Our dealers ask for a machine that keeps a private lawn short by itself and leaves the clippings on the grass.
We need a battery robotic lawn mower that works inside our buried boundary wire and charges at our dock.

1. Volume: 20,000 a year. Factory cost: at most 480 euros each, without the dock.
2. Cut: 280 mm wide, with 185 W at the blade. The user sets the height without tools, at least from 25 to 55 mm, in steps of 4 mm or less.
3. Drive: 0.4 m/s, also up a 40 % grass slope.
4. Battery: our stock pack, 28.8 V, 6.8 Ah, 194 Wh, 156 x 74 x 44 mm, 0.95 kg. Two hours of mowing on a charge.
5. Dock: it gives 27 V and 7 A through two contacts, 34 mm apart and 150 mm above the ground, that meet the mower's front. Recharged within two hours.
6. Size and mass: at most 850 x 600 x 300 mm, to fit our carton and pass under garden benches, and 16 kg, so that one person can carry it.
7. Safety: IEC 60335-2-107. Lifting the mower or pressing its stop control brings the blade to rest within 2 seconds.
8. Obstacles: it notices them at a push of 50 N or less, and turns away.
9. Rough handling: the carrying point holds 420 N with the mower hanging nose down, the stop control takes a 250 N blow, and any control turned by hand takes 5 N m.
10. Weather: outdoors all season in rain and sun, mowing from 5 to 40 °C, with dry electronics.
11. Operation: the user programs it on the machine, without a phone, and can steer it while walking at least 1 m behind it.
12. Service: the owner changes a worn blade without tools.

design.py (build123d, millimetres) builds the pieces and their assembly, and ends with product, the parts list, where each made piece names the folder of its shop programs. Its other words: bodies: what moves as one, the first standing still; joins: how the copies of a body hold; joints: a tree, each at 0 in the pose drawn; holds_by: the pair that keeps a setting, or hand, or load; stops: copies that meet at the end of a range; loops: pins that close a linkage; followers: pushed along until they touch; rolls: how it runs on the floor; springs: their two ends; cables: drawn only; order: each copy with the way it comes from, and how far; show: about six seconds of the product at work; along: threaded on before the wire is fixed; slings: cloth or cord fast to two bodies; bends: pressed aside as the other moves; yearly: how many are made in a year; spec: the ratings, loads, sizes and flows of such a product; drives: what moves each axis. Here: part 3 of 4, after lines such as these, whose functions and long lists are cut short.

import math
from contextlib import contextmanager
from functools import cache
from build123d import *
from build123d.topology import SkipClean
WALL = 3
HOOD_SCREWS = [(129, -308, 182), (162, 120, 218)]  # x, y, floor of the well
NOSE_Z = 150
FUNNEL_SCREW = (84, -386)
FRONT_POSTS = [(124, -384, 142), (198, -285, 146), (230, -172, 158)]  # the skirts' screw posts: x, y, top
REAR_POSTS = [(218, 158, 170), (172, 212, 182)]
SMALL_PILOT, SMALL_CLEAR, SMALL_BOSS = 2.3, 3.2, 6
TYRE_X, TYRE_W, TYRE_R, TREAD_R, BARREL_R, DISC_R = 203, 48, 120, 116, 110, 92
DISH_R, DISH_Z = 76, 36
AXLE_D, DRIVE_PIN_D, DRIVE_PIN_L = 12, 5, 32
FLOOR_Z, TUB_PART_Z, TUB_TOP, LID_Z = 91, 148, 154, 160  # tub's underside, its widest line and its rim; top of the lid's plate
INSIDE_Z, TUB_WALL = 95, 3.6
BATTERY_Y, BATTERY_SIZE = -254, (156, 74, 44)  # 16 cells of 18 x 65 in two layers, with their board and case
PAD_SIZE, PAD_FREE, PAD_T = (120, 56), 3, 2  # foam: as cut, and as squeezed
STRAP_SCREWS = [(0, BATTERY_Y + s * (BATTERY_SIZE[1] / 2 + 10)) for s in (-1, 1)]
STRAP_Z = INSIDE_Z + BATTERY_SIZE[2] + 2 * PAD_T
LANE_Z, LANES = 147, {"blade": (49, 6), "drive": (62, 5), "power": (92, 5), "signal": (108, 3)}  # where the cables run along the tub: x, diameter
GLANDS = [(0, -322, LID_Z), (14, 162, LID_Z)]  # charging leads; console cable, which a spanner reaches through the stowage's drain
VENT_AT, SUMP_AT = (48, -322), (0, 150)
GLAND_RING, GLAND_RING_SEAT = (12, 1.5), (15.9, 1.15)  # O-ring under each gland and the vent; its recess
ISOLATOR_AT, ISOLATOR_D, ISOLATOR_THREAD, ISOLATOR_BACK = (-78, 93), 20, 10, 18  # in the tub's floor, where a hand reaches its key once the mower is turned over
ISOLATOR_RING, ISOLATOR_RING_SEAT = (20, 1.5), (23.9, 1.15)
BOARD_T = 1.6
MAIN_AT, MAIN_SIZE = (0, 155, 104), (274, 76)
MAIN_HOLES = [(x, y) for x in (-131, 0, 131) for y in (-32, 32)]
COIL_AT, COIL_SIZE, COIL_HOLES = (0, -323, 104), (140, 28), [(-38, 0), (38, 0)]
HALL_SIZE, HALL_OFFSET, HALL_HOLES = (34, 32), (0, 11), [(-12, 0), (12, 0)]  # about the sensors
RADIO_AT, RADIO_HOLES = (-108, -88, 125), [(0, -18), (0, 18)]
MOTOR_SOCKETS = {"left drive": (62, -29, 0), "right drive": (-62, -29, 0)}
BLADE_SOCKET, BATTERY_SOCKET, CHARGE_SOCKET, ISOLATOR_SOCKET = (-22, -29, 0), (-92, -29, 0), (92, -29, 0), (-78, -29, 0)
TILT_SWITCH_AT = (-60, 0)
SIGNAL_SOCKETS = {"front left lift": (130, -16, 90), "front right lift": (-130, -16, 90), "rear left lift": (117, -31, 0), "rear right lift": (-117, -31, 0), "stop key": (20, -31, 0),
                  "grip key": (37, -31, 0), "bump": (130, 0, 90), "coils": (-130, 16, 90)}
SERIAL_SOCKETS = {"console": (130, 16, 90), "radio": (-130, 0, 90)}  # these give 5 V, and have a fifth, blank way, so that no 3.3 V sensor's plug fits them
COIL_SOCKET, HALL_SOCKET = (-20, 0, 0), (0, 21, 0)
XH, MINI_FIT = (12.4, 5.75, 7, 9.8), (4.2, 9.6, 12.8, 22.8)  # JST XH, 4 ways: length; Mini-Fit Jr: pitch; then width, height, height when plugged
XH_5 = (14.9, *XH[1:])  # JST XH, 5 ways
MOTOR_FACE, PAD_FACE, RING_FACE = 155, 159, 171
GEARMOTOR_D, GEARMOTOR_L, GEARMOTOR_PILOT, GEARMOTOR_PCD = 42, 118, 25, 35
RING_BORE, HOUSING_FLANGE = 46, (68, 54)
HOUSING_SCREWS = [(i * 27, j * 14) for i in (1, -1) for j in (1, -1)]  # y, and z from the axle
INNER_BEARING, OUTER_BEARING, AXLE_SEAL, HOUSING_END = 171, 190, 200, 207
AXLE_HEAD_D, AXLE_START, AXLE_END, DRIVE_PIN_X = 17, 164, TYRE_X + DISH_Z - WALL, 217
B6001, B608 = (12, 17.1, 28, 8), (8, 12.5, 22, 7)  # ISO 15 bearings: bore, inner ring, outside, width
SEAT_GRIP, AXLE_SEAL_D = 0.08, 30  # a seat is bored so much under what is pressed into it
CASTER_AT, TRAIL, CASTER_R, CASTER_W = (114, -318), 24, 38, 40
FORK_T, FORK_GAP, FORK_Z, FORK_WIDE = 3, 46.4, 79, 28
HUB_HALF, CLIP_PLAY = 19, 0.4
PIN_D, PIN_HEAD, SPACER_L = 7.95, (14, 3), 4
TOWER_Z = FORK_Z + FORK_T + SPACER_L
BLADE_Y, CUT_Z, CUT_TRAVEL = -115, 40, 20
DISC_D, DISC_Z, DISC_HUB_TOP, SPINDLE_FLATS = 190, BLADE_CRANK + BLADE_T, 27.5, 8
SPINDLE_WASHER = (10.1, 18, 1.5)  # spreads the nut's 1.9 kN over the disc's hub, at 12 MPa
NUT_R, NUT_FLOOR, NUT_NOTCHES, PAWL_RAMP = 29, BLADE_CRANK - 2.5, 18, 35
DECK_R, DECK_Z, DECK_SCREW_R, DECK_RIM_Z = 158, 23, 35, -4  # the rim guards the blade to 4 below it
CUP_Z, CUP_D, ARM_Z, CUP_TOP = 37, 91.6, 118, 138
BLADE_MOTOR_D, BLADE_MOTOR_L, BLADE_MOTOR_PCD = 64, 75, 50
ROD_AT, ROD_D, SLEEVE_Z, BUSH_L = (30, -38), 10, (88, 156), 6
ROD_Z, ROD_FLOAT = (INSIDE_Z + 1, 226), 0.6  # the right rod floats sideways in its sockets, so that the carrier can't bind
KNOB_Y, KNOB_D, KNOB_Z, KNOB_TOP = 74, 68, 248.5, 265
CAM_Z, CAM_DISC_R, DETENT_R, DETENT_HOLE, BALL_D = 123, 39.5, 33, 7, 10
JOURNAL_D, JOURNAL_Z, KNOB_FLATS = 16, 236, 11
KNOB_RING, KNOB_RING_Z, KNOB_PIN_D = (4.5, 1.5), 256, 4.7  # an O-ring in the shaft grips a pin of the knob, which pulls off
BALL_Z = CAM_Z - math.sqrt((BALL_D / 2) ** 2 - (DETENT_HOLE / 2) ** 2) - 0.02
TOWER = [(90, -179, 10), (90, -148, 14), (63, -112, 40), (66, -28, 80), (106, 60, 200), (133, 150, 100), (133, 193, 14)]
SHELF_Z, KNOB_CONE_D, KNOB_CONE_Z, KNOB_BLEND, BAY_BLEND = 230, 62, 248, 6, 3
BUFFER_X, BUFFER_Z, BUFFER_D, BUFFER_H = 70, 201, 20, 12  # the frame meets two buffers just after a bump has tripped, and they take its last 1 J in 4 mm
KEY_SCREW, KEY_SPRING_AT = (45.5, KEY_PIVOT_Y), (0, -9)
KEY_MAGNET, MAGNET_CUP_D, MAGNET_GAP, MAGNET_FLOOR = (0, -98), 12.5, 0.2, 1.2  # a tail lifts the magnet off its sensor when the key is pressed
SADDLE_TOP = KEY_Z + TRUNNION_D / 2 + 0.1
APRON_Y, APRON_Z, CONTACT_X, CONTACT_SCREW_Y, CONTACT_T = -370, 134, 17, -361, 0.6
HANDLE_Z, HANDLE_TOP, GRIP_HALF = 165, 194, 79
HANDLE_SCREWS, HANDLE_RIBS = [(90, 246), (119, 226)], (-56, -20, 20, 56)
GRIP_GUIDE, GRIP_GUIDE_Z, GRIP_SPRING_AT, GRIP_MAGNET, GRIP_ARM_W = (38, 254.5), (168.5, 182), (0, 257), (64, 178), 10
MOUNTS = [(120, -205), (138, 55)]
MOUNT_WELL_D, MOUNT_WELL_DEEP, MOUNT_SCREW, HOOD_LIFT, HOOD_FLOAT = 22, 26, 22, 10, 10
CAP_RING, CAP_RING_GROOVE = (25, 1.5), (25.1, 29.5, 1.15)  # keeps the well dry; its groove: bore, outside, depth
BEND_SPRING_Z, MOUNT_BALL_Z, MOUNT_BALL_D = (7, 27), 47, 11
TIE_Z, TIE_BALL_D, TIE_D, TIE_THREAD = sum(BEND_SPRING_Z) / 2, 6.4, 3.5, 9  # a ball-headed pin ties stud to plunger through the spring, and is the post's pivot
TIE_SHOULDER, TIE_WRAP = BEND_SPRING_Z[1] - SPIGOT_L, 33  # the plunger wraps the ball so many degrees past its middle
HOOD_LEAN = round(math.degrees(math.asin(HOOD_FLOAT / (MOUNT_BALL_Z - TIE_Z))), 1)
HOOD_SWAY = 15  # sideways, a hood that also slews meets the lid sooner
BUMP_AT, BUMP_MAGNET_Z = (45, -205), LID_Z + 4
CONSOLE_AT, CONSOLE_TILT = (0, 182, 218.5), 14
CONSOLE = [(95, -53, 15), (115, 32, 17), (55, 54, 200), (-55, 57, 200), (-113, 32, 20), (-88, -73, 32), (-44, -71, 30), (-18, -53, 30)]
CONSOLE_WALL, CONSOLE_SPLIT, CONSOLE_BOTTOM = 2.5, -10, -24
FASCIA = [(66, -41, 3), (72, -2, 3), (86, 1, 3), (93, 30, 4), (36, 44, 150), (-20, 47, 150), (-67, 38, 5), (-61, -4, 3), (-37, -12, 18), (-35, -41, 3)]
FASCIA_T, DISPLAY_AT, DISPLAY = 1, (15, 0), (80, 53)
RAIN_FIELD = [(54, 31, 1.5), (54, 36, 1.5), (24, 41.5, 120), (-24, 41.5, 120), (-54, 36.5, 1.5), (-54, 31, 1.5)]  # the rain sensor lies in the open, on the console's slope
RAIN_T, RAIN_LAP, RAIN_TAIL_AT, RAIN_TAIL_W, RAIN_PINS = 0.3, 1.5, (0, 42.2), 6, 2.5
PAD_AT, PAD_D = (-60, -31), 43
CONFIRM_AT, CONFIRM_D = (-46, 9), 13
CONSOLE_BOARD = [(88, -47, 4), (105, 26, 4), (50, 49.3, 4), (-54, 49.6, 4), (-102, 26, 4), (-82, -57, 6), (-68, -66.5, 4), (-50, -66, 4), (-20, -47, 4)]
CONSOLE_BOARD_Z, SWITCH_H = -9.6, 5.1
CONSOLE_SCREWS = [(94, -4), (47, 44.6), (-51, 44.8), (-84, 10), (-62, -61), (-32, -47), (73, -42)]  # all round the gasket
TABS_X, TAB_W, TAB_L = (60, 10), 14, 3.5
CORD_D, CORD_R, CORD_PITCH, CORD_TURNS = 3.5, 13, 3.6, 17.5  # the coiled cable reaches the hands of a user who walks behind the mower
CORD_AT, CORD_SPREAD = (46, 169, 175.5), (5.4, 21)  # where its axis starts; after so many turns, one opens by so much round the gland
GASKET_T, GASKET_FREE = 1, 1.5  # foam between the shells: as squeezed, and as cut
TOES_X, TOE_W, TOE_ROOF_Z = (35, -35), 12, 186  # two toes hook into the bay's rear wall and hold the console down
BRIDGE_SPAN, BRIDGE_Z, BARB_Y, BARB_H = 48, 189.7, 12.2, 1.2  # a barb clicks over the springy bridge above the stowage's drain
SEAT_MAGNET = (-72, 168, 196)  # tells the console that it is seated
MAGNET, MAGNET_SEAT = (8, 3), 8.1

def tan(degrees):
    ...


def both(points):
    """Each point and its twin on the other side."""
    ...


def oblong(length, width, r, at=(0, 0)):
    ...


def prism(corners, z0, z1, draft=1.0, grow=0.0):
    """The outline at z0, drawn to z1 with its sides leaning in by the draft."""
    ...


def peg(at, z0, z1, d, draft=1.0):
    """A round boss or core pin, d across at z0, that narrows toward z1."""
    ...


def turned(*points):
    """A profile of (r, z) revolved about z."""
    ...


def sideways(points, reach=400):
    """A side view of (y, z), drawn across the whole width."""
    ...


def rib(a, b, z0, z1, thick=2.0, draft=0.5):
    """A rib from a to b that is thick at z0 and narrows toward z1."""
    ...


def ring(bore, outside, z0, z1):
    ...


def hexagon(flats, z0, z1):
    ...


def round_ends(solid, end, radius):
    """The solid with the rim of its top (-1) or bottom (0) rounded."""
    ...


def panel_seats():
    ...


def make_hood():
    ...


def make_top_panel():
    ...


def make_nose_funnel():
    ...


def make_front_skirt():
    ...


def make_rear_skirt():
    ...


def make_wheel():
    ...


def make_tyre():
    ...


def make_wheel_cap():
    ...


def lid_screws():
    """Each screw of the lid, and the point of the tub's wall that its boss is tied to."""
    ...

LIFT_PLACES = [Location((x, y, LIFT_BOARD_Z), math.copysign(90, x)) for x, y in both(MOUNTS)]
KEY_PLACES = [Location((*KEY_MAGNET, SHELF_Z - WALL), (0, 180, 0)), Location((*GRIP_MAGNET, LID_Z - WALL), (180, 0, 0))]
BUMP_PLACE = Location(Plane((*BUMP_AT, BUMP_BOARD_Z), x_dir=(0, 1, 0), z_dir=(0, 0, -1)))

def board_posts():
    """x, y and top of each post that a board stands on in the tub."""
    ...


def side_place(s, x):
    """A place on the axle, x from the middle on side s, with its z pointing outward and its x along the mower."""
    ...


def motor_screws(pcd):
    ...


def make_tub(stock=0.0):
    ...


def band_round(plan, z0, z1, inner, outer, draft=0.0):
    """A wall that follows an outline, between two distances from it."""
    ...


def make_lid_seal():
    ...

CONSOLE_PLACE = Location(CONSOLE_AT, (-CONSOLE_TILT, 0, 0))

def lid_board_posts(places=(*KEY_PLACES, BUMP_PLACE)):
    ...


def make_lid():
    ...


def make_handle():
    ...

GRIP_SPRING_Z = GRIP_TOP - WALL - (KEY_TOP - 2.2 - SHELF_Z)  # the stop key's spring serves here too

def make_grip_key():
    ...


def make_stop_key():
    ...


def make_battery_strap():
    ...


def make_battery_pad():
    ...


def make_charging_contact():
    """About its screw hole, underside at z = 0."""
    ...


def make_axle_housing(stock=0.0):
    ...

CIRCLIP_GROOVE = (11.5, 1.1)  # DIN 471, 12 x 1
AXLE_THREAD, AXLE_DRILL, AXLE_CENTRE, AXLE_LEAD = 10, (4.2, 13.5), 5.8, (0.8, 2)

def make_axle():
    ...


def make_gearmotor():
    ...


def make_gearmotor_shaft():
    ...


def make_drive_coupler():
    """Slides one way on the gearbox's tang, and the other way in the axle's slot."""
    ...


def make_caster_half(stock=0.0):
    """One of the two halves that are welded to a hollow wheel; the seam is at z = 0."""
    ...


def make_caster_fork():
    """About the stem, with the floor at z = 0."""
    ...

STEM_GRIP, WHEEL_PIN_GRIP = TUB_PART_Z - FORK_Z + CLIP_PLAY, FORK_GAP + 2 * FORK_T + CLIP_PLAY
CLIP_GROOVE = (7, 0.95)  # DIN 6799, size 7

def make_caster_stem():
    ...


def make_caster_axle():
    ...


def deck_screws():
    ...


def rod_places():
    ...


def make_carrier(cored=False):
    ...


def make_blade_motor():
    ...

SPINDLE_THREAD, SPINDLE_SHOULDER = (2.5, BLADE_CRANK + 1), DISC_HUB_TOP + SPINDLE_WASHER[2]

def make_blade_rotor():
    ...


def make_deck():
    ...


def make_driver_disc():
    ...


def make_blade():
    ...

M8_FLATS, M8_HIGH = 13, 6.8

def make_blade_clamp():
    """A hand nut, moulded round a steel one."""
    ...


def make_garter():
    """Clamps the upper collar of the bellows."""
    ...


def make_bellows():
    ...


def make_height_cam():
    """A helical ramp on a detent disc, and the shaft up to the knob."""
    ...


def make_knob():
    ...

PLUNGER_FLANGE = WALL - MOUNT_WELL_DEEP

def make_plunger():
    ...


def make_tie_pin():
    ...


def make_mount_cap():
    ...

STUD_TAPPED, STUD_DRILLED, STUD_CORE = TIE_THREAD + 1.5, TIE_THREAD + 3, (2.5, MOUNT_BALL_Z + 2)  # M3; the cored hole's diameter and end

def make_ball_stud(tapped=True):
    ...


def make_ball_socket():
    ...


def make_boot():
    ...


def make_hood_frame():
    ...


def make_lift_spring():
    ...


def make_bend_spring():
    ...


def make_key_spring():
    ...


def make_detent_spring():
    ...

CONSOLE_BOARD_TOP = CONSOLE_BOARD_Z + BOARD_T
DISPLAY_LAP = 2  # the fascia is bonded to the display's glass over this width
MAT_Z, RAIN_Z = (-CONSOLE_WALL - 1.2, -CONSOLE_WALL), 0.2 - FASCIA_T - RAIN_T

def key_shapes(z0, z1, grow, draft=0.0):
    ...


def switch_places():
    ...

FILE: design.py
def make_console_top():
    with BuildPart() as shell:
        add(round_ends(prism(CONSOLE, CONSOLE_SPLIT + GASKET_T, 0, 3), -1, 4))
        add(round_ends(prism(CONSOLE, CONSOLE_SPLIT, -CONSOLE_WALL, 3, grow=-CONSOLE_WALL), -1, 1.5), mode=Mode.SUBTRACT)
        add([peg(p, -1.5, CONSOLE_BOARD_TOP, SMALL_BOSS + 0.2) for p in CONSOLE_SCREWS])
        add([prism(FASCIA, 1, -FASCIA_T + 0.2, 0, grow=0.2), prism(oblong(*DISPLAY, 1, DISPLAY_AT), -5, 1, 0, grow=DISPLAY_LAP + 0.3), *key_shapes(-4, 1, 0.4),
             *[peg(p, CONSOLE_SPLIT, -1.3, SMALL_PILOT + 0.1, 0.5) for p in CONSOLE_SCREWS]], mode=Mode.SUBTRACT)
        add([prism(RAIN_FIELD, 1, RAIN_Z, 0, RAIN_LAP + 0.15), prism(oblong(RAIN_TAIL_W + 2, RAIN_PINS + 0.6, 0.5, RAIN_TAIL_AT), -5, 1, 0)], mode=Mode.SUBTRACT)
    return shell.part


def console_post_cores():
    return [peg(p, CONSOLE_BOARD_Z - 2, CONSOLE_BOTTOM - 1, 6, -1).fuse(peg(p, CONSOLE_BOARD_Z - 3, CONSOLE_BOARD_Z + 1, SMALL_CLEAR, 0)) for p in CONSOLE_SCREWS]


CABLE_HOLE, CONSOLE_SOCKET = (-38, -16), (-2, -16)  # the socket lies on its side and faces the hole


def toe_gap():
    """Side view of what lies between a toe and the floor: from its tip to its leg, and up."""
    local = lambda y: tuple((CONSOLE_PLACE.inverse() * Location((0, y, TOE_ROOF_Z - 0.2))).position)[1:]
    tip, heel = local(TOWER[-1][1] - 4.2), local(TOWER[-1][1] + 0.2)
    return [tip, heel, (heel[0], CONSOLE_BOTTOM)]


def make_console_bottom():
    floor, front, (tip, heel, root) = CONSOLE_BOTTOM + CONSOLE_WALL, CONSOLE[0][1], toe_gap()
    with BuildPart() as shell:
        add(prism(CONSOLE, CONSOLE_SPLIT, CONSOLE_BOTTOM, 16))
        add(prism(CONSOLE, CONSOLE_SPLIT, CONSOLE_SPLIT - 2, 0.5) & rib((-22, 55), (-9, 55), CONSOLE_SPLIT, CONSOLE_SPLIT - 2, 6, 2))  # a land for the gate
        add([rib((u, front - TAB_L), (u, front + 2), CONSOLE_SPLIT, CONSOLE_SPLIT - 2.5, TAB_W, CONSOLE_TILT + 2) for u in TABS_X])
        add(prism(CONSOLE, CONSOLE_SPLIT, floor, 16, grow=-CONSOLE_WALL), mode=Mode.SUBTRACT)
        add([peg(p, CONSOLE_BOARD_Z, floor - 1, 9, -1) & prism(CONSOLE, CONSOLE_SPLIT + 1, CONSOLE_BOTTOM, 16, grow=-1) for p in CONSOLE_SCREWS])
        add([*console_post_cores(), peg(CABLE_HOLE, CONSOLE_BOTTOM - 1, floor + 1, 8, 0)], mode=Mode.SUBTRACT)
        sole = tip[1] - 2.2
        toe = sideways([tip, heel, root, (root[0] + 3.2, CONSOLE_BOTTOM), (root[0] + 2.9, sole), (tip[0] + 0.2, sole)])
        add([toe & rib((x, 0), (x, 30), CONSOLE_BOTTOM, sole - 1, TOE_W, 1) for x in TOES_X])
        add(sideways([(BARB_Y - 4.2, CONSOLE_BOTTOM), (BARB_Y - 1.7, CONSOLE_BOTTOM - BARB_H), (BARB_Y - 0.8, CONSOLE_BOTTOM - BARB_H), (BARB_Y, CONSOLE_BOTTOM)], 5))
    return shell.part


def make_console_gasket():
    with BuildPart() as gasket:
        add(band_round(CONSOLE, CONSOLE_SPLIT, CONSOLE_SPLIT + GASKET_FREE, -CONSOLE_WALL, 0))
    return gasket.part


def make_fascia():
    with BuildPart() as fascia:
        add(prism(FASCIA, 0.2 - FASCIA_T, 0.2, 0))
        add([prism(oblong(*DISPLAY, 1, DISPLAY_AT), -2, 2, 0), prism(RAIN_FIELD, -2, 2, 0), *key_shapes(-2, 2, 0.4)[1:3]], mode=Mode.SUBTRACT)
    return fascia.part


def make_rain_sensor():
    with BuildPart() as foil:
        add(prism(RAIN_FIELD, RAIN_Z, RAIN_Z + RAIN_T, 0, RAIN_LAP))
        with Locations((*RAIN_TAIL_AT, CONSOLE_BOARD_TOP)):  # its tail, and the housing of its two solder pins
            Box(RAIN_TAIL_W, RAIN_T, RAIN_Z - CONSOLE_BOARD_TOP, align=(Align.CENTER, Align.CENTER, Align.MIN))
            Box(RAIN_TAIL_W, RAIN_PINS, RAIN_PINS, align=(Align.CENTER, Align.CENTER, Align.MIN))
    return foil.part


KEYMAT = [(92, -36, 4), (93, -12, 3), (87, -8, 3), (88, 30, 4), (62, 40, 4), (-62, 40, 4), (-70, -2, 3), (-86, -16, 10), (-82, -56, 12), (-40, -56, 6), (-36, -38, 3), (66, -36, 3)]
MAT_FEET = [(-58, 34), (68, 34), (66, -8), (-62, -4), (-42, -53), (68, -31)]


def make_keypad():
    low, high = MAT_Z
    with BuildPart() as mat:
        add(prism(KEYMAT, low, high, 0))
        add(prism(oblong(*DISPLAY, 1, DISPLAY_AT), low - 1, high + 1, 0, grow=3.6), mode=Mode.SUBTRACT)
        add([round_ends(key, -1, 1) for key in key_shapes(high, 2, 0, 3)] + [peg(CONFIRM_AT, 1.5, 2.6, CONFIRM_D, 30)])
        add([*key_shapes(low - 1, -0.5, -2, 3), ring(PAD_D - 24, PAD_D - 21, 1.5, 3).moved(Location(PAD_AT))], mode=Mode.SUBTRACT)
        add([peg(p, 0, CONSOLE_BOARD_TOP + SWITCH_H + 0.1, 4, 2) for p in switch_places()])  # stems on the switches
        add([peg(p, low, CONSOLE_BOARD_TOP - 0.2, 3.4, 2) for p in MAT_FEET])
    return mat.part


def make_display():
    with BuildPart() as display:
        add(prism(oblong(*DISPLAY, 1, DISPLAY_AT), CONSOLE_BOARD_TOP, -CONSOLE_WALL - 0.1, 0, grow=3))
        add(prism(oblong(*DISPLAY, 1, DISPLAY_AT), -CONSOLE_WALL - 0.1, 0.2 - FASCIA_T, 0, grow=DISPLAY_LAP))
    return display.part


# ======== Bare boards

def board(corners, holes):
    with BuildPart() as bare:
        add(prism(corners, 0, BOARD_T, 0))
        add([peg(p, -1, 3, SMALL_CLEAR, 0) for p in holes], mode=Mode.SUBTRACT)
    return bare.part


def make_main_board():
    return board(oblong(*MAIN_SIZE, 3), MAIN_HOLES)


def make_coil_board():
    return board(oblong(*COIL_SIZE, 3), COIL_HOLES)


def make_hall_board():
    return board(oblong(*HALL_SIZE, 3, HALL_OFFSET), HALL_HOLES)


def make_bump_board():
    return board(oblong(*HALL_SIZE, 3, HALL_OFFSET), HALL_HOLES)


def make_console_board():
    return board(CONSOLE_BOARD, CONSOLE_SCREWS)



def tapping_screw(d, length):
    r, head, high = d / 2, 0.95 * d, 0.83 * d
    with BuildPart() as screw:
        add(turned((0, -length), (0.1 * d, -length), (r, 0.8 * d - length), (r, 0), (head, 0), (head, 0.58 * high), (0.62 * d, high), (0, high)))
        add(hexagon(0.8 * d, high / 2, high), mode=Mode.SUBTRACT)
    return screw.part


def button_screw(d, length):
    r, head, high = d / 2, 0.95 * d, 0.55 * d
    with BuildPart() as screw:
        add(turned((0, -length), (0.38 * d, -length), (r, 0.12 * d - length), (r, 0), (head, 0), (head, 0.15 * high), (0.86 * d, 0.4 * high), (0.4 * d, high), (0, high)))
        add(hexagon(0.6 * d, 0.3 * high, high), mode=Mode.SUBTRACT)
    return screw.part


def sleeve(bore, outside, length):
    with BuildPart() as part:
        add(ring(bore, outside, 0, length))
    return part.part


def bearing_rings(bore, inner, outside, width):
    return sleeve(bore, inner, width), sleeve(inner, outside, width)


def hex_nut(d, flats, high):
    with BuildPart() as nut:
        add(hexagon(flats, 0, high))
        add(peg((0, 0), 0, high, d, 0), mode=Mode.SUBTRACT)
    return nut.part


def make_buffer():
    with BuildPart() as buffer:
        add(round_ends(peg((0, 0), 0, BUFFER_H, BUFFER_D, 4), -1, 1.5))
    return buffer.part


def o_ring(bore, cord):
    with BuildPart() as seal:
        Torus((bore + cord) / 2, cord / 2)
    return seal.part


def pin(d, length, lead):
    with BuildPart() as part:
        add(turned((0, 0), (d / 2 - lead, 0), (d / 2, lead), (d / 2, length - lead), (d / 2 - lead, length), (0, length)))
    return part.part


def make_ball():
    with BuildPart() as ball:
        Sphere(BALL_D / 2)
    return ball.part


def make_e_clip():
    with BuildPart() as clip:
        with BuildSketch():
            Circle(7)
            Circle(CLIP_GROOVE[0] / 2, mode=Mode.SUBTRACT)
            Polygon((-2.9, 0), (-2.9, -2), (-4, -7), (4, -7), (2.9, -2), (2.9, 0), align=None, mode=Mode.SUBTRACT)
        extrude(amount=0.9)
    return clip.part


def make_circlip():
    r = CIRCLIP_GROOVE[0] / 2
    with BuildPart() as clip:
        with BuildSketch():
            with Locations((0, 0.36)):
                Circle(r + 1.44)
            with Locations((0, -r - 0.4)):
                RectangleRounded(10, 4.4, 1.6)
            Circle(r, mode=Mode.SUBTRACT)
            Rectangle(3.3, 2 * r, align=(Align.CENTER, Align.MAX), mode=Mode.SUBTRACT)
            with Locations((-3.35, -6.6), (3.35, -6.6)):
                Circle(0.85, mode=Mode.SUBTRACT)
        extrude(amount=1)
    return clip.part


def shaft_seal(d, outside, width=7):
    """Type AS, with its air side on z = 0."""
    r, rim = d / 2, outside / 2
    with BuildPart() as seal:
        add(turned((r, 0.3), (r + 1.5, 0), (rim - 0.35, 0), (rim, 0.7), (rim, width - 0.7), (rim - 0.35, width), (rim - 1.4, width), (rim - 1.4, 2), (r + 2.1, 2), (r + 2.8, 4.6),
                   (r + 2.1, width - 0.35), (r + 1.6, width - 0.35), (r, 5), (r + 1.4, 1.4), (r, 0.7)))
    return seal.part


def make_guide_bush():
    r = ROD_D / 2
    with BuildPart() as bush:
        add(turned((r + 0.03, -BUSH_L), (r + 0.55, -BUSH_L), (r + 1.015, 0.8 - BUSH_L), (r + 1.015, 0), (9, 0), (9, 1), (r + 0.3, 1), (r + 0.03, 0.7)))
    return bush.part


GLAND_THREAD, GLAND_HIGH, LOCKNUT_HIGH = 8, 22, 5


def make_gland():
    with BuildPart() as gland:
        add([hexagon(15, 0, 3.5), turned((0, -GLAND_THREAD), (6, -GLAND_THREAD), (6, 5.5), (8.3, 5.5), (8.3, 17), (6, GLAND_HIGH), (0, GLAND_HIGH))])
        add(peg((0, 0), -GLAND_THREAD, GLAND_HIGH, 6, 0), mode=Mode.SUBTRACT)
    return gland.part


def make_vent():
    with BuildPart() as vent:
        add([hexagon(16, 0, 3.5), turned((0, -GLAND_THREAD), (6, -GLAND_THREAD), (6, 3.5), (7.5, 3.5), (7.5, 5.5), (6, 7), (0, 7))])
        add(peg((0, 0), -GLAND_THREAD, 3, 7, 0), mode=Mode.SUBTRACT)
    return vent.part


def make_isolator():
    """Its flange lies against the tub's floor at z = 0, and its key goes on from +z."""
    r = ISOLATOR_D / 2
    with BuildPart() as isolator:
        add(turned((0, -ISOLATOR_BACK), (6, -ISOLATOR_BACK), (6, -ISOLATOR_THREAD), (r, -ISOLATOR_THREAD), (r, 0), (r + 4, 0), (r + 4, 3), (8, 3), (8, 12), (0, 12)))
    return isolator.part


def make_isolator_key():
    """Its waist gives the fingers a hold."""
    with BuildPart() as key:
        add(turned((7.99, 3), (14, 3), (14, 9), (11, 12), (11, 17), (14, 20), (14, 24), (0, 24), (0, 12), (7.99, 12)))
    return key.part


def make_grommet():
    with BuildPart() as grommet:
        add(turned((1.75, -2), (3.7, -2), (4.6, 0), (4, 0), (4, CONSOLE_WALL), (5.5, CONSOLE_WALL), (5, CONSOLE_WALL + 1.5), (1.75, CONSOLE_WALL + 1.5)))
    return grommet.part


TAG_T, TAG_L, TAG_BARREL = 0.75, 15, 4.3


def make_ring_terminal():
    """The wire leaves along +y."""
    with BuildPart() as tag:
        add([peg((0, 0), 0, TAG_T, 5.7, 0), rib((0, 0), (0, 6), 0, TAG_T, 3.3, 0)])
        with BuildSketch(Plane.XZ.offset(-TAG_L)):
            with Locations((0, TAG_BARREL / 2 - 0.5)):
                Circle(TAG_BARREL / 2)
        extrude(amount=10)
        add(peg((0, 0), 0, TAG_T, 3.2, 0), mode=Mode.SUBTRACT)
    return tag.part


def make_battery():
    with BuildPart() as pack:
        Box(*BATTERY_SIZE, align=(Align.CENTER, Align.CENTER, Align.MIN))
        fillet(pack.edges().filter_by(Axis.X), 4)
    return pack.part


def make_radio():
    with BuildPart() as module:
        add(prism(oblong(34, 44, 2), 0, BOARD_T, 0))
        add([prism(oblong(28, 26, 1), BOARD_T, 5, 0), prism(oblong(18, 18, 2), 5, 9, 0)])
        add([peg(p, 0, BOARD_T, SMALL_CLEAR, 0) for p in RADIO_HOLES], mode=Mode.SUBTRACT)
    return module.part


def mini_fit(ways):
    return (ways / 2 * MINI_FIT[0] + 1.2, *MINI_FIT[1:])


def plug_nose(length, width, high, grip=0.0):
    """The part of a plug that enters its socket; one corner is blunt, as a key."""
    x, y = length / 2 - 0.8 + grip, width / 2 - 0.8 + grip
    return Solid.extrude(Face(Wire.make_polygon([(u, v, 2.5) for u, v in ((-x, -y), (x, -y), (x, y - 1.4), (x - 1.4, y), (-x, y))])), (0, 0, high - 2.5))


def socket(length, width, high, _):
    with BuildPart() as header:
        Box(length, width, high, align=(Align.CENTER, Align.CENTER, Align.MIN))
        add(plug_nose(length, width, high), mode=Mode.SUBTRACT)
    return header.part


def plug(length, width, high, top):
    with BuildPart() as housing:
        add([plug_nose(length, width, high, 0.01), prism(oblong(length, width, 0.6), high, top, 0)])
    return housing.part


# ======== Where the pieces go

SIDES, FLIP = (1, -1), Rot(180, 0, 0)
MOWING, KNOB, MAIN, COIL = Pos(0, BLADE_Y, CUT_Z), Pos(0, KNOB_Y, 0), Pos(MAIN_AT), Pos(COIL_AT)
DRIVES = [side_place(s, 0) for s in SIDES]
WHEELS = [side_place(s, TYRE_X) for s in SIDES]
CASTERS = [Pos(x, y) for x, y in both([CASTER_AT])]
ROLLERS = [place * Location((0, TRAIL, CASTER_R), (0, 90, 0)) for place in CASTERS]
MOUNT_PLACES = [Pos(x, y, LID_Z) for x, y in both(MOUNTS)]
DETENT = (0, KNOB_Y + DETENT_R)
LID_FITTINGS = [*GLANDS, (*VENT_AT, LID_Z)]
ISOLATOR = Pos(*ISOLATOR_AT, FLOOR_Z) * FLIP
CONTACTS = [Pos(x, y, LID_Z) for x, y in both([(CONTACT_X, CONTACT_SCREW_Y)])]
SEAL_T, KEY_WASHER_T, MOTOR_WASHER_T, GRIP_WASHER_T = 1, 1.25, 0.8, 1
BUFFERS = [Location((s * BUFFER_X, TOWER[0][1] + (BUFFER_Z - LID_Z + 2) * tan(2), BUFFER_Z), (88, 0, 0)) for s in SIDES]
GRIP_GUIDES = [Pos(*p, GRIP_GUIDE_Z[0]) * FLIP for p in both([GRIP_GUIDE])]
GEARMOTOR_HOLES = [place * Pos(*p, PAD_FACE) for place in DRIVES for p in motor_screws(GEARMOTOR_PCD)]
BLADE_MOTOR_HOLES = [MOWING * Pos(*p, CUP_Z) * FLIP for p in motor_screws(BLADE_MOTOR_PCD)]
CONSOLE_PCB = CONSOLE_PLACE * Pos(0, 0, CONSOLE_BOARD_Z)
STEM_BEARINGS = [place * Pos(0, 0, z) for place in CASTERS for z in (TOWER_Z, TUB_PART_Z - B608[3])]
ROLLER_BEARINGS = [place * turn * Pos(0, 0, HUB_HALF - B608[3]) for place in ROLLERS for turn in (Pos(), FLIP)]
AXLE_BEARINGS = [place * Pos(0, 0, z) for place in DRIVES for z in (INNER_BEARING, OUTER_BEARING)]

def on_board(board_place, socket_at):
    x, y, turn = socket_at
    return board_place * Location((x, y, BOARD_T), turn)


MOTOR_PLUGS = {name: on_board(MAIN, at) for name, at in MOTOR_SOCKETS.items()}
BLADE_PLUG, BATTERY_PLUG, CHARGE_PLUG, ISOLATOR_PLUG = [on_board(MAIN, at) for at in (BLADE_SOCKET, BATTERY_SOCKET, CHARGE_SOCKET, ISOLATOR_SOCKET)]
SIGNAL_PLUGS = {name: on_board(MAIN, at) for name, at in SIGNAL_SOCKETS.items()}
SERIAL_PLUGS = {name: on_board(MAIN, at) for name, at in SERIAL_SOCKETS.items()}
HALL_PLUGS, COIL_PLUG = [on_board(place, HALL_SOCKET) for place in (*LIFT_PLACES, *KEY_PLACES, BUMP_PLACE)], on_board(COIL, COIL_SOCKET)
UPRIGHT_PLUGS = [*SIGNAL_PLUGS.values(), *HALL_PLUGS, COIL_PLUG]
CONSOLE_PLUG = CONSOLE_PCB * Location(Plane((*CONSOLE_SOCKET, -XH[1] / 2), x_dir=(0, 1, 0), z_dir=(-1, 0, 0)))

if __name__ == "__main__":
    long_screw, short_screw, small_screw, motor_screw = tapping_screw(4.2, 16), tapping_screw(4.2, 13), tapping_screw(2.9, 9.5), button_screw(4, 10)
    big_inner, big_outer = bearing_rings(*B6001)
    small_inner, small_outer = bearing_rings(*B608)
    magnet, e_clip, spacer = pin(*MAGNET, 0.2), make_e_clip(), sleeve(8.2, 12, SPACER_L)

    def at(places, piece):
        return [place * piece for place in places]

    def within(places, *inner):
        return [place * spot for place in places for spot in inner]

    assembly = Compound(children=[
        make_tub(),  # Tub-1
        make_lid(),  # Lid-1
        make_lid_seal(),  # Lid seal-1
        *at([Pos(*p, LID_Z) for p, _ in lid_screws()], long_screw),  # Lid screw
        make_handle(),  # Handle-1
        *at([Pos(*p, HANDLE_Z - WALL) * FLIP for p in both(HANDLE_SCREWS)], long_screw),  # Handle screw
        make_grip_key(),  # Grip key-1
        Pos(*GRIP_MAGNET, LID_Z + MAGNET_GAP + MAGNET_FLOOR) * magnet,  # Grip magnet-1
        *at(GRIP_GUIDES, sleeve(4.3, 12, GRIP_WASHER_T)),  # Grip washer
        *at(within(GRIP_GUIDES, Pos(0, 0, GRIP_WASHER_T)), short_screw),  # Grip screw
        *at(BUFFERS, make_buffer()),  # Bump buffer

        make_hood(),  # Hood-1
        make_top_panel(),  # Top panel-1
        make_nose_funnel(),  # Nose funnel-1
        make_front_skirt(),  # Front skirt-1
        make_rear_skirt(),  # Rear skirt-1
        *at([Pos(p) for p in both(HOOD_SCREWS)], long_screw),  # Hood screw
        *at([Pos(x, y, z - WALL) * FLIP for x, y, z in panel_seats()], short_screw),  # Panel screw
        *at([Pos(x, y, z - WALL) * FLIP for x, y, z in both(FRONT_POSTS + REAR_POSTS)], short_screw),  # Skirt screw
        *at([Pos(*p, NOSE_Z - 1.5) * FLIP for p in both([FUNNEL_SCREW])], short_screw),  # Funnel screw
        make_hood_frame(),  # Hood frame-1
        Pos(*BUMP_AT, BUMP_MAGNET_Z) * magnet,  # Bump magnet-1

        *at(MOUNT_PLACES, make_plunger()),  # Plunger
        *at(within(MOUNT_PLACES, Pos(0, 0, -MOUNT_WELL_DEEP)), magnet),  # Lift magnet
        *at(within(MOUNT_PLACES, Pos(0, 0, PLUNGER_FLANGE)), make_lift_spring()),  # Lift spring
        *at(MOUNT_PLACES, make_mount_cap()),  # Mount cap
        *at(within(MOUNT_PLACES, Pos(0, 0, CAP_RING_GROOVE[2] / 2)), o_ring(*CAP_RING)),  # Cap O-ring
        *at(within(MOUNT_PLACES, *[Pos(0, s * MOUNT_SCREW, WALL) for s in SIDES]), short_screw),  # Mount screw
        *at(within(MOUNT_PLACES, Pos(0, 0, BEND_SPRING_Z[0])), make_bend_spring()),  # Bend spring
        *at(MOUNT_PLACES, make_tie_pin()),  # Tie pin
        *at(MOUNT_PLACES, make_ball_stud()),  # Ball stud
        *at(MOUNT_PLACES, make_boot()),  # Mount boot
        *at(MOUNT_PLACES, make_ball_socket()),  # Ball socket

        *at(DRIVES, make_gearmotor()),  # Gearmotor
        *at(DRIVES, make_gearmotor_shaft()),  # Gearmotor shaft
        *at(DRIVES, make_drive_coupler()),  # Drive coupler
        *at(GEARMOTOR_HOLES, sleeve(4.3, 9, MOTOR_WASHER_T)),  # Gearmotor washer
        *at(within(GEARMOTOR_HOLES, Pos(0, 0, MOTOR_WASHER_T)), motor_screw),  # Gearmotor screw
        *at(DRIVES, make_axle_housing()),  # Axle housing
        *at(within(DRIVES, Pos(0, 0, RING_FACE - 0.75)), o_ring(RING_BORE, 2)),  # Housing O-ring
        *at(within(DRIVES, *[Pos(*p, RING_FACE + WALL) for p in HOUSING_SCREWS]), short_screw),  # Housing screw
        *at(AXLE_BEARINGS, big_outer),  # Axle bearing outer ring
        *at(AXLE_BEARINGS, big_inner),  # Axle bearing inner ring
        *at(DRIVES, make_axle()),  # Axle
        *at(within(DRIVES, Pos(0, 0, OUTER_BEARING + B6001[3])), make_circlip()),  # Axle circlip
        *at(within(DRIVES, Pos(0, 0, HOUSING_END) * FLIP), shaft_seal(AXLE_D, AXLE_SEAL_D)),  # Axle seal
        *at(within(DRIVES, Location((-DRIVE_PIN_L / 2, 0, DRIVE_PIN_X), (0, 90, 0))), pin(DRIVE_PIN_D, DRIVE_PIN_L, 0.5)),  # Drive pin
        *at(WHEELS, make_wheel()),  # Wheel
        *at(WHEELS, make_tyre()),  # Tyre
        *at(within(WHEELS, Pos(0, 0, DISH_Z)), sleeve(5.3, 10, 1)),  # Wheel washer
        *at(within(WHEELS, Pos(0, 0, DISH_Z + 1)), button_screw(5, 12)),  # Wheel screw
        *at(within(WHEELS, Pos(0, 0, DISH_Z)), make_wheel_cap()),  # Wheel cap

        *at(CASTERS, make_caster_fork()),  # Caster fork
        *at(within(CASTERS, Pos(0, 0, FORK_Z)), make_caster_stem()),  # Caster stem
        *at(within(CASTERS, Pos(0, 0, FORK_Z + FORK_T)), spacer),  # Stem spacer
        *at(within(CASTERS, Pos(0, 0, TOWER_Z + B608[3])), sleeve(8.2, 12, TUB_PART_Z - TOWER_Z - 2 * B608[3])),  # Stem sleeve
        *at(STEM_BEARINGS, small_outer),  # Stem bearing outer ring
        *at(STEM_BEARINGS, small_inner),  # Stem bearing inner ring
        *at(within(CASTERS, Pos(0, 0, FORK_Z + STEM_GRIP)), e_clip),  # Stem clip
        *at(within(ROLLERS, Pos(), FLIP), make_caster_half()),  # Caster wheel half
        *at(ROLLER_BEARINGS, small_outer),  # Caster bearing outer ring
        *at(ROLLER_BEARINGS, small_inner),  # Caster bearing inner ring
        *at(within(ROLLER_BEARINGS, Pos(0, 0, B608[3])), spacer),  # Caster spacer
        *at(within(ROLLERS, Pos(0, 0, -FORK_GAP / 2 - FORK_T)), make_caster_axle()),  # Caster axle
        *at(within(ROLLERS, Pos(0, 0, WHEEL_PIN_GRIP - FORK_GAP / 2 - FORK_T)), e_clip),  # Caster clip

        MOWING * make_carrier(),  # Motor carrier-1
        *at([MOWING * Pos(*p, z) * turn for p in rod_places() for z, turn in zip(SLEEVE_Z, (FLIP, Pos()))], make_guide_bush()),  # Guide bush
        *at([Pos(*p, ROD_Z[0]) for p in both([ROD_AT])], pin(ROD_D, ROD_Z[1] - ROD_Z[0], 0.8)),  # Guide rod
        MOWING * make_blade_motor(),  # Blade motor-1
        MOWING * make_blade_rotor(),  # Blade motor rotor-1
        *at(BLADE_MOTOR_HOLES, sleeve(4.1, 8.6, SEAL_T)),  # Blade motor washer
        *at(within(BLADE_MOTOR_HOLES, Pos(0, 0, SEAL_T)), motor_screw),  # Blade motor screw
        MOWING * Pos(0, 0, CUP_Z - 7) * shaft_seal(12, 22),  # Spindle seal-1
        MOWING * make_bellows(),  # Bellows-1
        MOWING * make_garter(),  # Garter-1
        MOWING * make_deck(),  # Deck-1
        *at([MOWING * Pos(*p, DECK_Z) * FLIP for p in deck_screws()], short_screw),  # Deck screw
        MOWING * Pos(0, 0, DISC_HUB_TOP) * sleeve(*SPINDLE_WASHER),  # Spindle washer-1
        MOWING * make_driver_disc(),  # Driver disc-1
        MOWING * make_blade(),  # Blade-1
        MOWING * make_blade_clamp(),  # Blade clamp-1
        MOWING * Pos(0, 0, NUT_FLOOR - M8_HIGH) * hex_nut(8, M8_FLATS, M8_HIGH),  # Blade nut-1

        KNOB * make_height_cam(),  # Height cam-1
        KNOB * Pos(0, 0, KNOB_CONE_Z - 1.4) * o_ring(JOURNAL_D, 2),  # Cam O-ring-1
        KNOB * Pos(0, 0, KNOB_RING_Z) * o_ring(*KNOB_RING),  # Knob O-ring-1
        KNOB * make_knob(),  # Height knob-1
        Pos(*DETENT, INSIDE_Z) * make_detent_spring(),  # Detent spring-1
        Pos(*DETENT, BALL_Z) * make_ball(),  # Detent ball-1

        make_stop_key(),  # Stop key-1
        Pos(*KEY_MAGNET, SHELF_Z + MAGNET_GAP + MAGNET_FLOOR) * magnet,  # Key magnet-1
        *at([Pos(*KEY_SPRING_AT, SHELF_Z), Pos(*GRIP_SPRING_AT, GRIP_SPRING_Z)], make_key_spring()),  # Key spring
        *at([Pos(*p, SADDLE_TOP) for p in both([KEY_SCREW])], sleeve(4.3, 20, KEY_WASHER_T)),  # Key washer
        *at([Pos(*p, SADDLE_TOP + KEY_WASHER_T) for p in both([KEY_SCREW])], short_screw),  # Key screw

        Pos(0, BATTERY_Y, INSIDE_Z + PAD_T) * make_battery(),  # Battery-1
        *at([Pos(0, BATTERY_Y, INSIDE_Z), Pos(0, BATTERY_Y, STRAP_Z) * FLIP], make_battery_pad()),  # Battery pad
        Pos(0, BATTERY_Y, STRAP_Z) * make_battery_strap(),  # Battery strap-1
        *at([Pos(*p, STRAP_Z + WALL) for p in STRAP_SCREWS], long_screw),  # Strap screw
        MAIN * make_main_board(),  # Main board-1
        COIL * make_coil_board(),  # Coil board-1
        *at(LIFT_PLACES + KEY_PLACES, make_hall_board()),  # Hall board
        BUMP_PLACE * make_bump_board(),  # Bump board-1
        Pos(RADIO_AT) * make_radio(),  # Radio module-1
        *at([Pos(x, y, z + BOARD_T) for x, y, z in board_posts()], small_screw),  # Board screw
        *at([Pos(x, y, z - BOARD_T) * FLIP for x, y, z in lid_board_posts()], small_screw),  # Sensor screw
        *at(MOTOR_PLUGS.values(), socket(*mini_fit(8))),  # Motor socket
        *at(MOTOR_PLUGS.values(), plug(*mini_fit(8))),  # Motor plug
        BLADE_PLUG * socket(*mini_fit(10)),  # Blade socket-1
        BLADE_PLUG * plug(*mini_fit(10)),  # Blade plug-1
        BATTERY_PLUG * socket(*mini_fit(6)),  # Battery socket-1
        BATTERY_PLUG * plug(*mini_fit(6)),  # Battery plug-1
        CHARGE_PLUG * socket(*mini_fit(2)),  # Charge socket-1
        CHARGE_PLUG * plug(*mini_fit(2)),  # Charge plug-1
        ISOLATOR_PLUG * socket(*mini_fit(4)),  # Isolator socket-1
        ISOLATOR_PLUG * plug(*mini_fit(4)),  # Isolator plug-1
        ISOLATOR * make_isolator(),  # Isolator-1
        ISOLATOR * Pos(0, 0, -ISOLATOR_RING_SEAT[1] / 2) * o_ring(*ISOLATOR_RING),  # Isolator O-ring-1
        Pos(*ISOLATOR_AT, INSIDE_Z) * hex_nut(ISOLATOR_D, 24, LOCKNUT_HIGH),  # Isolator nut-1
        ISOLATOR * make_isolator_key(),  # Isolator key-1
        MAIN * Pos(*TILT_SWITCH_AT, BOARD_T) * pin(8, 8, 0.5),  # Tilt switch-1
        *at(SERIAL_PLUGS.values(), socket(*XH_5)),  # Serial socket
        *at(SERIAL_PLUGS.values(), plug(*XH_5)),  # Serial plug
        *at(UPRIGHT_PLUGS, socket(*XH)),  # Signal socket
        CONSOLE_PLUG * socket(*XH),  # Console socket-1
        *at([*UPRIGHT_PLUGS, CONSOLE_PLUG], plug(*XH)),  # Signal plug
        *at([Pos(p) for p in GLANDS], make_gland()),  # Cable gland
        Pos(*VENT_AT, LID_Z) * make_vent(),  # Vent-1
        *at([Pos(x, y, z - GLAND_RING_SEAT[1] / 2) for x, y, z in LID_FITTINGS], o_ring(*GLAND_RING)),  # Gland O-ring
        *at([Pos(x, y, z - WALL - LOCKNUT_HIGH) for x, y, z in LID_FITTINGS], hex_nut(12, 17, LOCKNUT_HIGH)),  # Locknut
        *at(CONTACTS, make_charging_contact()),  # Charging contact
        *at(within(CONTACTS, Pos(0, 0, CONTACT_T)), make_ring_terminal()),  # Ring terminal
        *at(within(CONTACTS, Pos(0, 0, CONTACT_T + TAG_T)), small_screw),  # Contact screw
        Pos(SEAT_MAGNET) * FLIP * magnet,  # Seat magnet-1

        CONSOLE_PLACE * make_console_top(),  # Console top-1
        CONSOLE_PLACE * make_console_bottom(),  # Console bottom-1
        CONSOLE_PLACE * make_console_gasket(),  # Console gasket-1
        CONSOLE_PLACE * make_fascia(),  # Fascia-1
        CONSOLE_PLACE * make_keypad(),  # Keypad-1
        CONSOLE_PLACE * make_rain_sensor(),  # Rain sensor-1
        CONSOLE_PLACE * make_display(),  # Display-1
        CONSOLE_PCB * make_console_board(),  # Console board-1
        CONSOLE_PLACE * Pos(*CABLE_HOLE, CONSOLE_BOTTOM) * make_grommet(),  # Grommet-1
        *at([CONSOLE_PCB * Pos(*p, -2) * FLIP for p in CONSOLE_SCREWS], small_screw),  # Console screw
    ])


# ======== Product

UP, DOWN, TWO, FOUR = [0, 0, 1], [0, 0, -1], (1, 2), (1, 2, 3, 4)
ORANGE, WHITE, PALE, DARK, BLACK = "#f37a1f plastic", "#f2f2ee plastic", "#d6d7d2 plastic", "#3b3d40 plastic", "#1c1c1e plastic"
WHEEL_SIDES = (("left", 1, 1), ("right", 2, -1))  # name, copy, side


def one(k, *names):
    return [f"{name}-{k}" for name in names]


def every(name, count, first=1):
    return [f"{name}-{k}" for k in range(first, first + count)]


def share(k, count, *names):
    """The copies of side k, where each side has count of them."""
    return [copy for name in names for copy in every(name, count, count * (k - 1) + 1)]


def made(folder, material, finish, **more):
    return {"folder": folder, "material": material, "finish": finish, **more}


def bought(name, material, finish, grams, **more):
    return {"bought": name, "material": material, "finish": finish, "grams": grams, **more}


def thread(male, d, pitch, z0, z1, at=(0, 0)):
    return {"male": male, "d": d, "pitch": pitch, "from": [*at, z0], "to": [*at, z1]}


def put(copies, way=None, travel=0, **more):
    copies = [copies] if isinstance(copies, str) else copies
    return {"put": copies, **({"from": way, "travel": travel} if way else {}), **more}


def group(name, *steps):
    return {"group": name, "steps": list(steps)}


def toward(place, way=(0, 0, 1)):
    return list((place * Location(way)).position - place.position)


def cable(d, *corners, finish="black rubber"):
    """A cable through these corners (x, y, z, and its body if that isn't the chassis), bent round each at over three diameters."""
    points, bodies = [Vector(tuple(c)[:3]) for c in corners], [(*c, "chassis")[3] for c in corners]
    ways = [(b - a).normalized() for a, b in zip(points, points[1:])]
    through = [[bodies[0], points[0], ways[0]]]
    for body, point, a, b in zip(bodies[1:], points[1:], ways, ways[1:]):
        cut = 3.2 * d * tan(a.get_angle(b) / 2)
        through += [[body, point - a * cut, a], [body, point + b * cut, b]]
    return {"d": d, "finish": finish, "through": [*through, [bodies[-1], points[-1], ways[-1]]]}


def mouth(place, kind=XH):
    """Where a cable's cores enter a plug."""
    return tuple((place * Pos(0, 0, kind[3])).position)


def down_to(place, z, kind=XH):
    """The last two corners of a cable that comes along at height z and drops into this plug."""
    x, y, top = mouth(place, kind)
    return (x, y, z), (x, y, top)


def coiled_cable():
    """From the main board in a loop to the gland, as a coil that lies on both sides of it in the stowage, and up into the console."""
    x, y, z = GLANDS[1]
    (start, middle, level), over = CORD_AT, z + GLAND_HIGH + 3.2 * CORD_D
    lead = cable(CORD_D, *down_to(SERIAL_PLUGS["console"], 140)[::-1], (100, 190, 140), (-70, 190, 140), (-70, y, 140), (x, y, 140), (x, y, over), (start, middle - 16, over), (start, middle, over))
    first, spread = CORD_SPREAD
    for k in range(round(4 * CORD_TURNS) + 1):
        c, s, part = math.cos(k * math.pi / 2), math.sin(k * math.pi / 2), min(max(k / 4 - first, 0), 1)
        along, slope = CORD_PITCH * k / 4 + spread * (1 - math.cos(math.pi * part)) / 2, CORD_PITCH + spread * math.pi * math.sin(math.pi * part) / 2
        lead["through"].append(["chassis", [start - along, middle + CORD_R * c, level - CORD_R * s], [-slope / (2 * math.pi * CORD_R), -s, -c]])
    end = CONSOLE_PLACE * Pos(*CABLE_HOLE, CONSOLE_BOTTOM - 2)
    lead["through"] += [["chassis", end.position, toward(end)], ["chassis", (CONSOLE_PLACE * Pos(*CABLE_HOLE, JACKET_END)).position, toward(end)]]
    return lead


def console_core(way):
    """One of the coiled cable's four cores, from the end of its jacket to its place in the plug."""
    (x, y), level = CABLE_HOLE, CONSOLE_BOARD_Z - XH[1] / 2
    corners = [CONSOLE_PLACE * Pos(x, y + 0.6 * way, JACKET_END), CONSOLE_PLACE * Pos(x, y + 1.2 * way, level), CONSOLE_PLUG * Pos(2.5 * way, 0, XH[3] + 8), CONSOLE_PLUG * Pos(2.5 * way, 0, XH[3])]
    return cable(1, *[corner.position for corner in corners], finish="grey rubber")


JACKET_END = CONSOLE_BOTTOM + CONSOLE_WALL + 3
GEARMOTOR = "brushless planetary gear motor 42 mm, 28 V 30 W, 100:1, with Hall sensors"
BLADE_MOTOR = "brushless motor 64 mm, 28 V 185 W, 3150 rpm, with Hall sensors, winding thermistor and two sealed bearings"
LONG, SHORT, SMALL = ({"bought": f"TAPPING {size}", "finish": "stainless steel"} for size in ("4.2x16", "4.2x13", "2.9x9.5"))
SPACER = bought("round spacer M8 x 4, bore 8.2, outside 12, nylon", "PA6", WHITE, 0.3)
HOOD_COPIES = ["Hood-1", "Top panel-1", "Nose funnel-1", "Front skirt-1", "Rear skirt-1", "Hood frame-1", "Bump magnet-1",
               *every("Hood screw", 4), *every("Panel screw", 6), *every("Skirt screw", 10), *every("Funnel screw", 2), *every("Ball socket", 4)]
MOUNT_XY, CASTER_XY, CONSOLE_UP = both(MOUNTS), both([CASTER_AT]), toward(CONSOLE_PLACE)
LEAN_Z, MOTOR_END = LID_Z + TIE_Z, MOTOR_FACE - GEARMOTOR_L + 6
LEAN = {"tilt": [-HOOD_SWAY, HOOD_SWAY], "lean": [-HOOD_LEAN, HOOD_LEAN], "turn": [-1, 1]}
PLUNGERS = {1: "plungers", 2: "plungers", 3: "plungers", 4: "last plunger"}
LIFTS = (("hood lift", 1), ("corner lift", 4))
SPLICE = (0, GLANDS[0][1], LID_Z + GLAND_HIGH + 2)
BLADE_LANE, DRIVE_LANE, POWER_LANE, SIGNAL_LANE = (x for x, _ in LANES.values())
SENSOR_BOARDS = [*every("Hall board", 6), "Bump board-1", "Coil board-1"]
MAIN_PARTS = [*every("Motor socket", 2), *one(1, "Blade socket", "Battery socket", "Charge socket", "Isolator socket", "Tilt switch"), *every("Serial socket", 2), *every("Signal socket", len(SIGNAL_SOCKETS))]
FIRST_SENSOR = len(SIGNAL_SOCKETS) + 1  # the copy of socket and plug on the first sensor board
CONSOLE_PLUG_COPY = f"Signal plug-{len(UPRIGHT_PLUGS) + 1}"

product = {
    "name": "Robotic lawn mower",
    "yearly": 20000,
    "pieces": {
        "Tub": made("tub", "PP-GF30", DARK),
        "Lid": made("lid", "ASA", PALE),
        "Handle": made("handle", "PP-GF30", BLACK),
        "Grip key": made("grip_key", "ASA", BLACK),
        "Hood": made("hood", "ASA", ORANGE),
        "Top panel": made("top_panel", "ASA", WHITE),
        "Nose funnel": made("nose_funnel", "ASA", BLACK),
        "Front skirt": made("front_skirt", "PP", DARK),
        "Rear skirt": made("rear_skirt", "PP", DARK),
        "Hood frame": made("hood_frame", "PA6-GF30", BLACK),
        "Plunger": made("plunger", "PBT-GF30", WHITE),  # doesn't swell when damp
        "Lift spring": made("lift_spring", "stainless steel 304", "stainless steel"),
        "Mount cap": made("mount_cap", "acetal (POM)", BLACK),
        "Bend spring": made("bend_spring", "stainless steel 304", "stainless steel"),
        "Tie pin": made("tie_pin", "stainless steel 304", "stainless steel", threads=[thread(True, 3, 0.5, TIE_SHOULDER, TIE_SHOULDER + TIE_THREAD)]),
        "Ball stud": made("ball_stud", "acetal (POM)", WHITE, threads=[thread(False, 3, 0.5, TIE_SHOULDER, TIE_SHOULDER + STUD_TAPPED)]),
        "Mount boot": made("boot", "rubber EPDM", "black rubber"),
        "Ball socket": made("ball_socket", "TPE", "black rubber"),
        "Axle housing": made("axle_housing", "PA6-GF30", BLACK),
        "Axle": made("axle", "stainless steel 303", "stainless steel", threads=[thread(False, 5, 0.8, AXLE_END, AXLE_END - AXLE_THREAD)]),
        "Drive coupler": made("drive_coupler", "brass C360", "brass"),
        "Wheel": made("wheel", "ASA", WHITE),
        "Tyre": made("tyre", "TPE", "black rubber"),
        "Wheel cap": made("wheel_cap", "ASA", WHITE),
        "Caster fork": made("caster_fork", "structural steel S355", "zinc steel"),
        "Caster stem": made("caster_stem", "case-hardening steel 16MnCr5", "zinc steel"),
        "Caster axle": made("caster_axle", "cold-heading steel C10C", "zinc steel"),
        "Caster wheel half": made("caster_half", "PA6", DARK),
        "Motor carrier": made("carrier", "PA6-GF30", BLACK),
        "Bellows": made("bellows", "rubber EPDM", "black rubber"),
        "Deck": made("deck", "PP-GF30", DARK),
        "Driver disc": made("driver_disc", "PA6-GF30", BLACK),
        "Blade": made("blade", "alloy steel 42CrMo4", "zinc steel"),
        "Blade clamp": made("blade_clamp", "PA6-GF30", BLACK),
        "Height cam": made("height_cam", "acetal (POM)", WHITE),
        "Height knob": made("knob", "ASA", DARK),
        "Detent spring": made("detent_spring", "stainless steel 304", "stainless steel"),
        "Stop key": made("stop_key", "ASA", "#d8202a plastic"),
        "Key spring": made("key_spring", "stainless steel 304", "stainless steel"),
        "Battery pad": made("battery_pad", "foam", "dark grey foam"),
        "Battery strap": made("battery_strap", "PP-GF30", BLACK),
        "Main board": made("main_board", "FR4", "green"),
        "Coil board": made("coil_board", "FR4", "green"),
        "Hall board": made("hall_board", "FR4", "green"),
        "Bump board": made("bump_board", "FR4", "green"),
        "Charging contact": made("charging_contact", "phosphor bronze", "nickel"),
        "Console top": made("console_top", "ASA", PALE),
        "Console bottom": made("console_bottom", "ASA", PALE),
        "Console gasket": made("console_gasket", "foam", "dark grey foam"),
        "Fascia": made("fascia", "PC", "#4a4e57 plastic"),
        "Keypad": made("keypad", "TPE", "#26282b rubber"),
        "Console board": made("console_board", "FR4", "green"),

        **dict.fromkeys(("Lid screw", "Handle screw", "Hood screw", "Strap screw"), LONG),
        **dict.fromkeys(("Panel screw", "Skirt screw", "Funnel screw", "Mount screw", "Housing screw", "Deck screw", "Key screw", "Grip screw"), SHORT),
        **dict.fromkeys(("Board screw", "Sensor screw", "Contact screw", "Console screw"), SMALL),
        **dict.fromkeys(("Gearmotor screw", "Blade motor screw"), {"bought": "ISO7380 M4x10"}),  # these and the wheel screws have a locking patch on their threads
        # Every magnet's south pole looks against the marked face of its sensor: it points down in the plungers, and up in the two keys, whose boards hang face down.
        # A switch is on over 36 mT and off under 15; it gets 45 or more at rest, and 11 or less at full travel. A magnet that is missing or turned over reads as stop.
        **dict.fromkeys(("Bump magnet", "Lift magnet", "Key magnet", "Grip magnet", "Seat magnet"), {"bought": "MAGNET 8x3"}),
        **{f"{place} bearing {race} ring": bought(f"BEARING {size} 2RS", "bearing steel 100Cr6", "steel", grams * part)
           for place, size, grams in (("Axle", 6001, 22), ("Stem", 608, 12), ("Caster", 608, 12)) for race, part in (("outer", 0.75), ("inner", 0.25))},
        **dict.fromkeys(("Stem clip", "Caster clip"), {"bought": "DIN6799 7"}),
        **dict.fromkeys(("Stem spacer", "Caster spacer"), SPACER),
        "Stem sleeve": bought("round spacer M8 x 48, bore 8.2, outside 12, steel", "steel", "zinc steel", 23),
        "Wheel screw": {"bought": "ISO7380 M5x12"},
        "Wheel washer": {"bought": "ISO7089 M5"},
        "Key washer": bought("penny washer M4, 4.3 x 20 x 1.25", "stainless steel 304", "stainless steel", 3),
        "Gearmotor washer": {"bought": "ISO7089 M4"},
        "Blade motor washer": bought("self-centring bonded sealing washer M4, 8.6 x 1, stainless with NBR lip", "stainless steel 304", "stainless steel", 0.3),
        "Grip washer": bought("large washer ISO 7093 M4, 4.3 x 12 x 1", "stainless steel 304", "stainless steel", 0.8),
        "Spindle washer": bought("hardened support washer 10.1 x 18 x 1.5, stainless", "stainless steel 420", "stainless steel", 2),
        "Bump buffer": bought("self-adhesive rubber buffer 20 x 12, 60 Shore A", "rubber EPDM", "black rubber", 4),
        "Rain sensor": bought("capacitive rain sensor, sealed foil with a flexible tail, 3.3 V", "PET", "#565b66 plastic", 0.6),
        "Drive pin": {"bought": "ISO2338 5x32"},
        "Blade nut": {"bought": "ISO4032 M8"},
        "Housing O-ring": {"bought": "ORING 46x2"},
        "Cam O-ring": {"bought": "ORING 16x2"},
        "Gland O-ring": {"bought": "ORING 12x1.5"},
        "Cap O-ring": {"bought": "ORING 25x1.5"},
        "Knob O-ring": {"bought": "ORING 4.5x1.5"},
        "Lid seal": bought("closed-cell EPDM sponge cord 3.5 x 4.3, self-adhesive, bonded to a ring", "foam", "dark grey foam", 12),
        "Garter": bought("garter spring, 3 across, for a seat of 102, stainless", "stainless steel 304", "stainless steel", 4.5, flexible=True),
        "Detent ball": {"bought": "BALL 10"},
        "Cable gland": {"bought": "GLAND M12"},
        "Axle circlip": bought("shaft circlip DIN 471 12 x 1, groove 11.5 x 1.1", "spring steel", "blackened spring steel", 0.5, flexible=True),
        "Axle seal": bought("rotary shaft seal 12 x 30 x 7, type AS, nbr", "rubber NBR", "black rubber", 8),
        "Spindle seal": bought("rotary shaft seal 12 x 22 x 7, type AS, nbr", "rubber NBR", "black rubber", 4.1),
        "Guide bush": bought("flanged plain bush 10 x 12 x 7, flange 18, plastic", "filled pa6 with solid lubricant", DARK, 0.6),
        "Guide rod": bought("ground shaft 10 h6 x 130, stainless", "stainless steel 420", "stainless steel", 80),
        "Gearmotor": bought(GEARMOTOR, "steel", "#55585c paint", 790, threads=[thread(False, 4, 0.7, MOTOR_FACE, MOTOR_FACE - 9, p) for p in motor_screws(GEARMOTOR_PCD)]),
        "Gearmotor shaft": bought(GEARMOTOR, "steel", "steel", 30),
        "Blade motor": bought(BLADE_MOTOR, "aluminium", "aluminium", 780, threads=[thread(False, 4, 0.7, CUP_Z + WALL, CUP_Z + WALL + 9, p) for p in motor_screws(BLADE_MOTOR_PCD)]),
        "Blade motor rotor": bought(BLADE_MOTOR, "steel", "steel", 320, threads=[thread(True, 8, 1.25, *SPINDLE_THREAD)]),
        "Battery": bought("lithium-ion battery 8S2P 28.8 V 6.8 Ah 194 Wh, with BMS protection, 20 A fuse and thermistor", "lithium-ion cells", "#2b5ca8 plastic", 950),
        "Radio module": bought("satellite receiver and mobile radio module 5 V 2 W, with antennas", "FR4", "tin", 22),
        "Display": bought("graphic LCD module 128 x 64, 3.3 V, with sealed window", "glass", "#8f9c94 plastic", 55),
        "Vent": bought("membrane vent M12 x 1.5, IP68", "PA6", BLACK, 2, threads=[thread(True, 12, 1.5, 0, -GLAND_THREAD)]),
        "Locknut": bought("gland locknut M12 x 1.5, nylon", "PA6", BLACK, 1, threads=[thread(False, 12, 1.5, 0, LOCKNUT_HIGH)]),
        "Grommet": bought("push-in cable grip for an 8 mm hole, bore 3, stretched on a 3.5 mm cable", "rubber EPDM", "black rubber", 0.4),
        "Ring terminal": bought("insulated ring lug for M3, 0.5 to 1.5 mm2", "copper", "tin", 0.6),
        "Motor socket": bought("Molex Mini-Fit Jr connector, board header, 8 ways, 13 A", "PA6", WHITE, 3),
        "Motor plug": bought("Molex Mini-Fit Jr connector, keyed plug with crimp terminals, 8 ways, 13 A", "PA6", WHITE, 4),
        "Blade socket": bought("Molex Mini-Fit Jr connector, board header, 10 ways, 13 A", "PA6", WHITE, 3.7),
        "Blade plug": bought("Molex Mini-Fit Jr connector, keyed plug with crimp terminals, 10 ways, 13 A", "PA6", WHITE, 5),
        "Battery socket": bought("Molex Mini-Fit Jr connector, board header, 6 ways, 13 A", "PA6", WHITE, 2.3),
        "Battery plug": bought("Molex Mini-Fit Jr connector, keyed plug with crimp terminals, 6 ways, 13 A", "PA6", WHITE, 3),
        "Charge socket": bought("Molex Mini-Fit Jr connector, board header, 2 ways, 13 A", "PA6", WHITE, 1),
        "Charge plug": bought("Molex Mini-Fit Jr connector, keyed plug with crimp terminals, 2 ways, 13 A", "PA6", WHITE, 1),
        "Isolator socket": bought("Molex Mini-Fit Jr connector, board header, 4 ways, 13 A", "PA6", WHITE, 1.7),
        "Isolator plug": bought("Molex Mini-Fit Jr connector, keyed plug with crimp terminals, 4 ways, 13 A", "PA6", WHITE, 2),
        "Isolator": bought("sealed push-pull power connector, panel socket M20 x 1.5, 2 ways, 25 A, IP67 also when open", "PA6", BLACK, 18, threads=[thread(True, ISOLATOR_D, 1.5, 0, -ISOLATOR_THREAD)]),
        "Isolator O-ring": {"bought": "ORING 20x1.5"},
        "Isolator nut": bought("panel nut M20 x 1.5, nylon", "PA6", BLACK, 2, threads=[thread(False, ISOLATOR_D, 1.5, 0, LOCKNUT_HIGH)]),
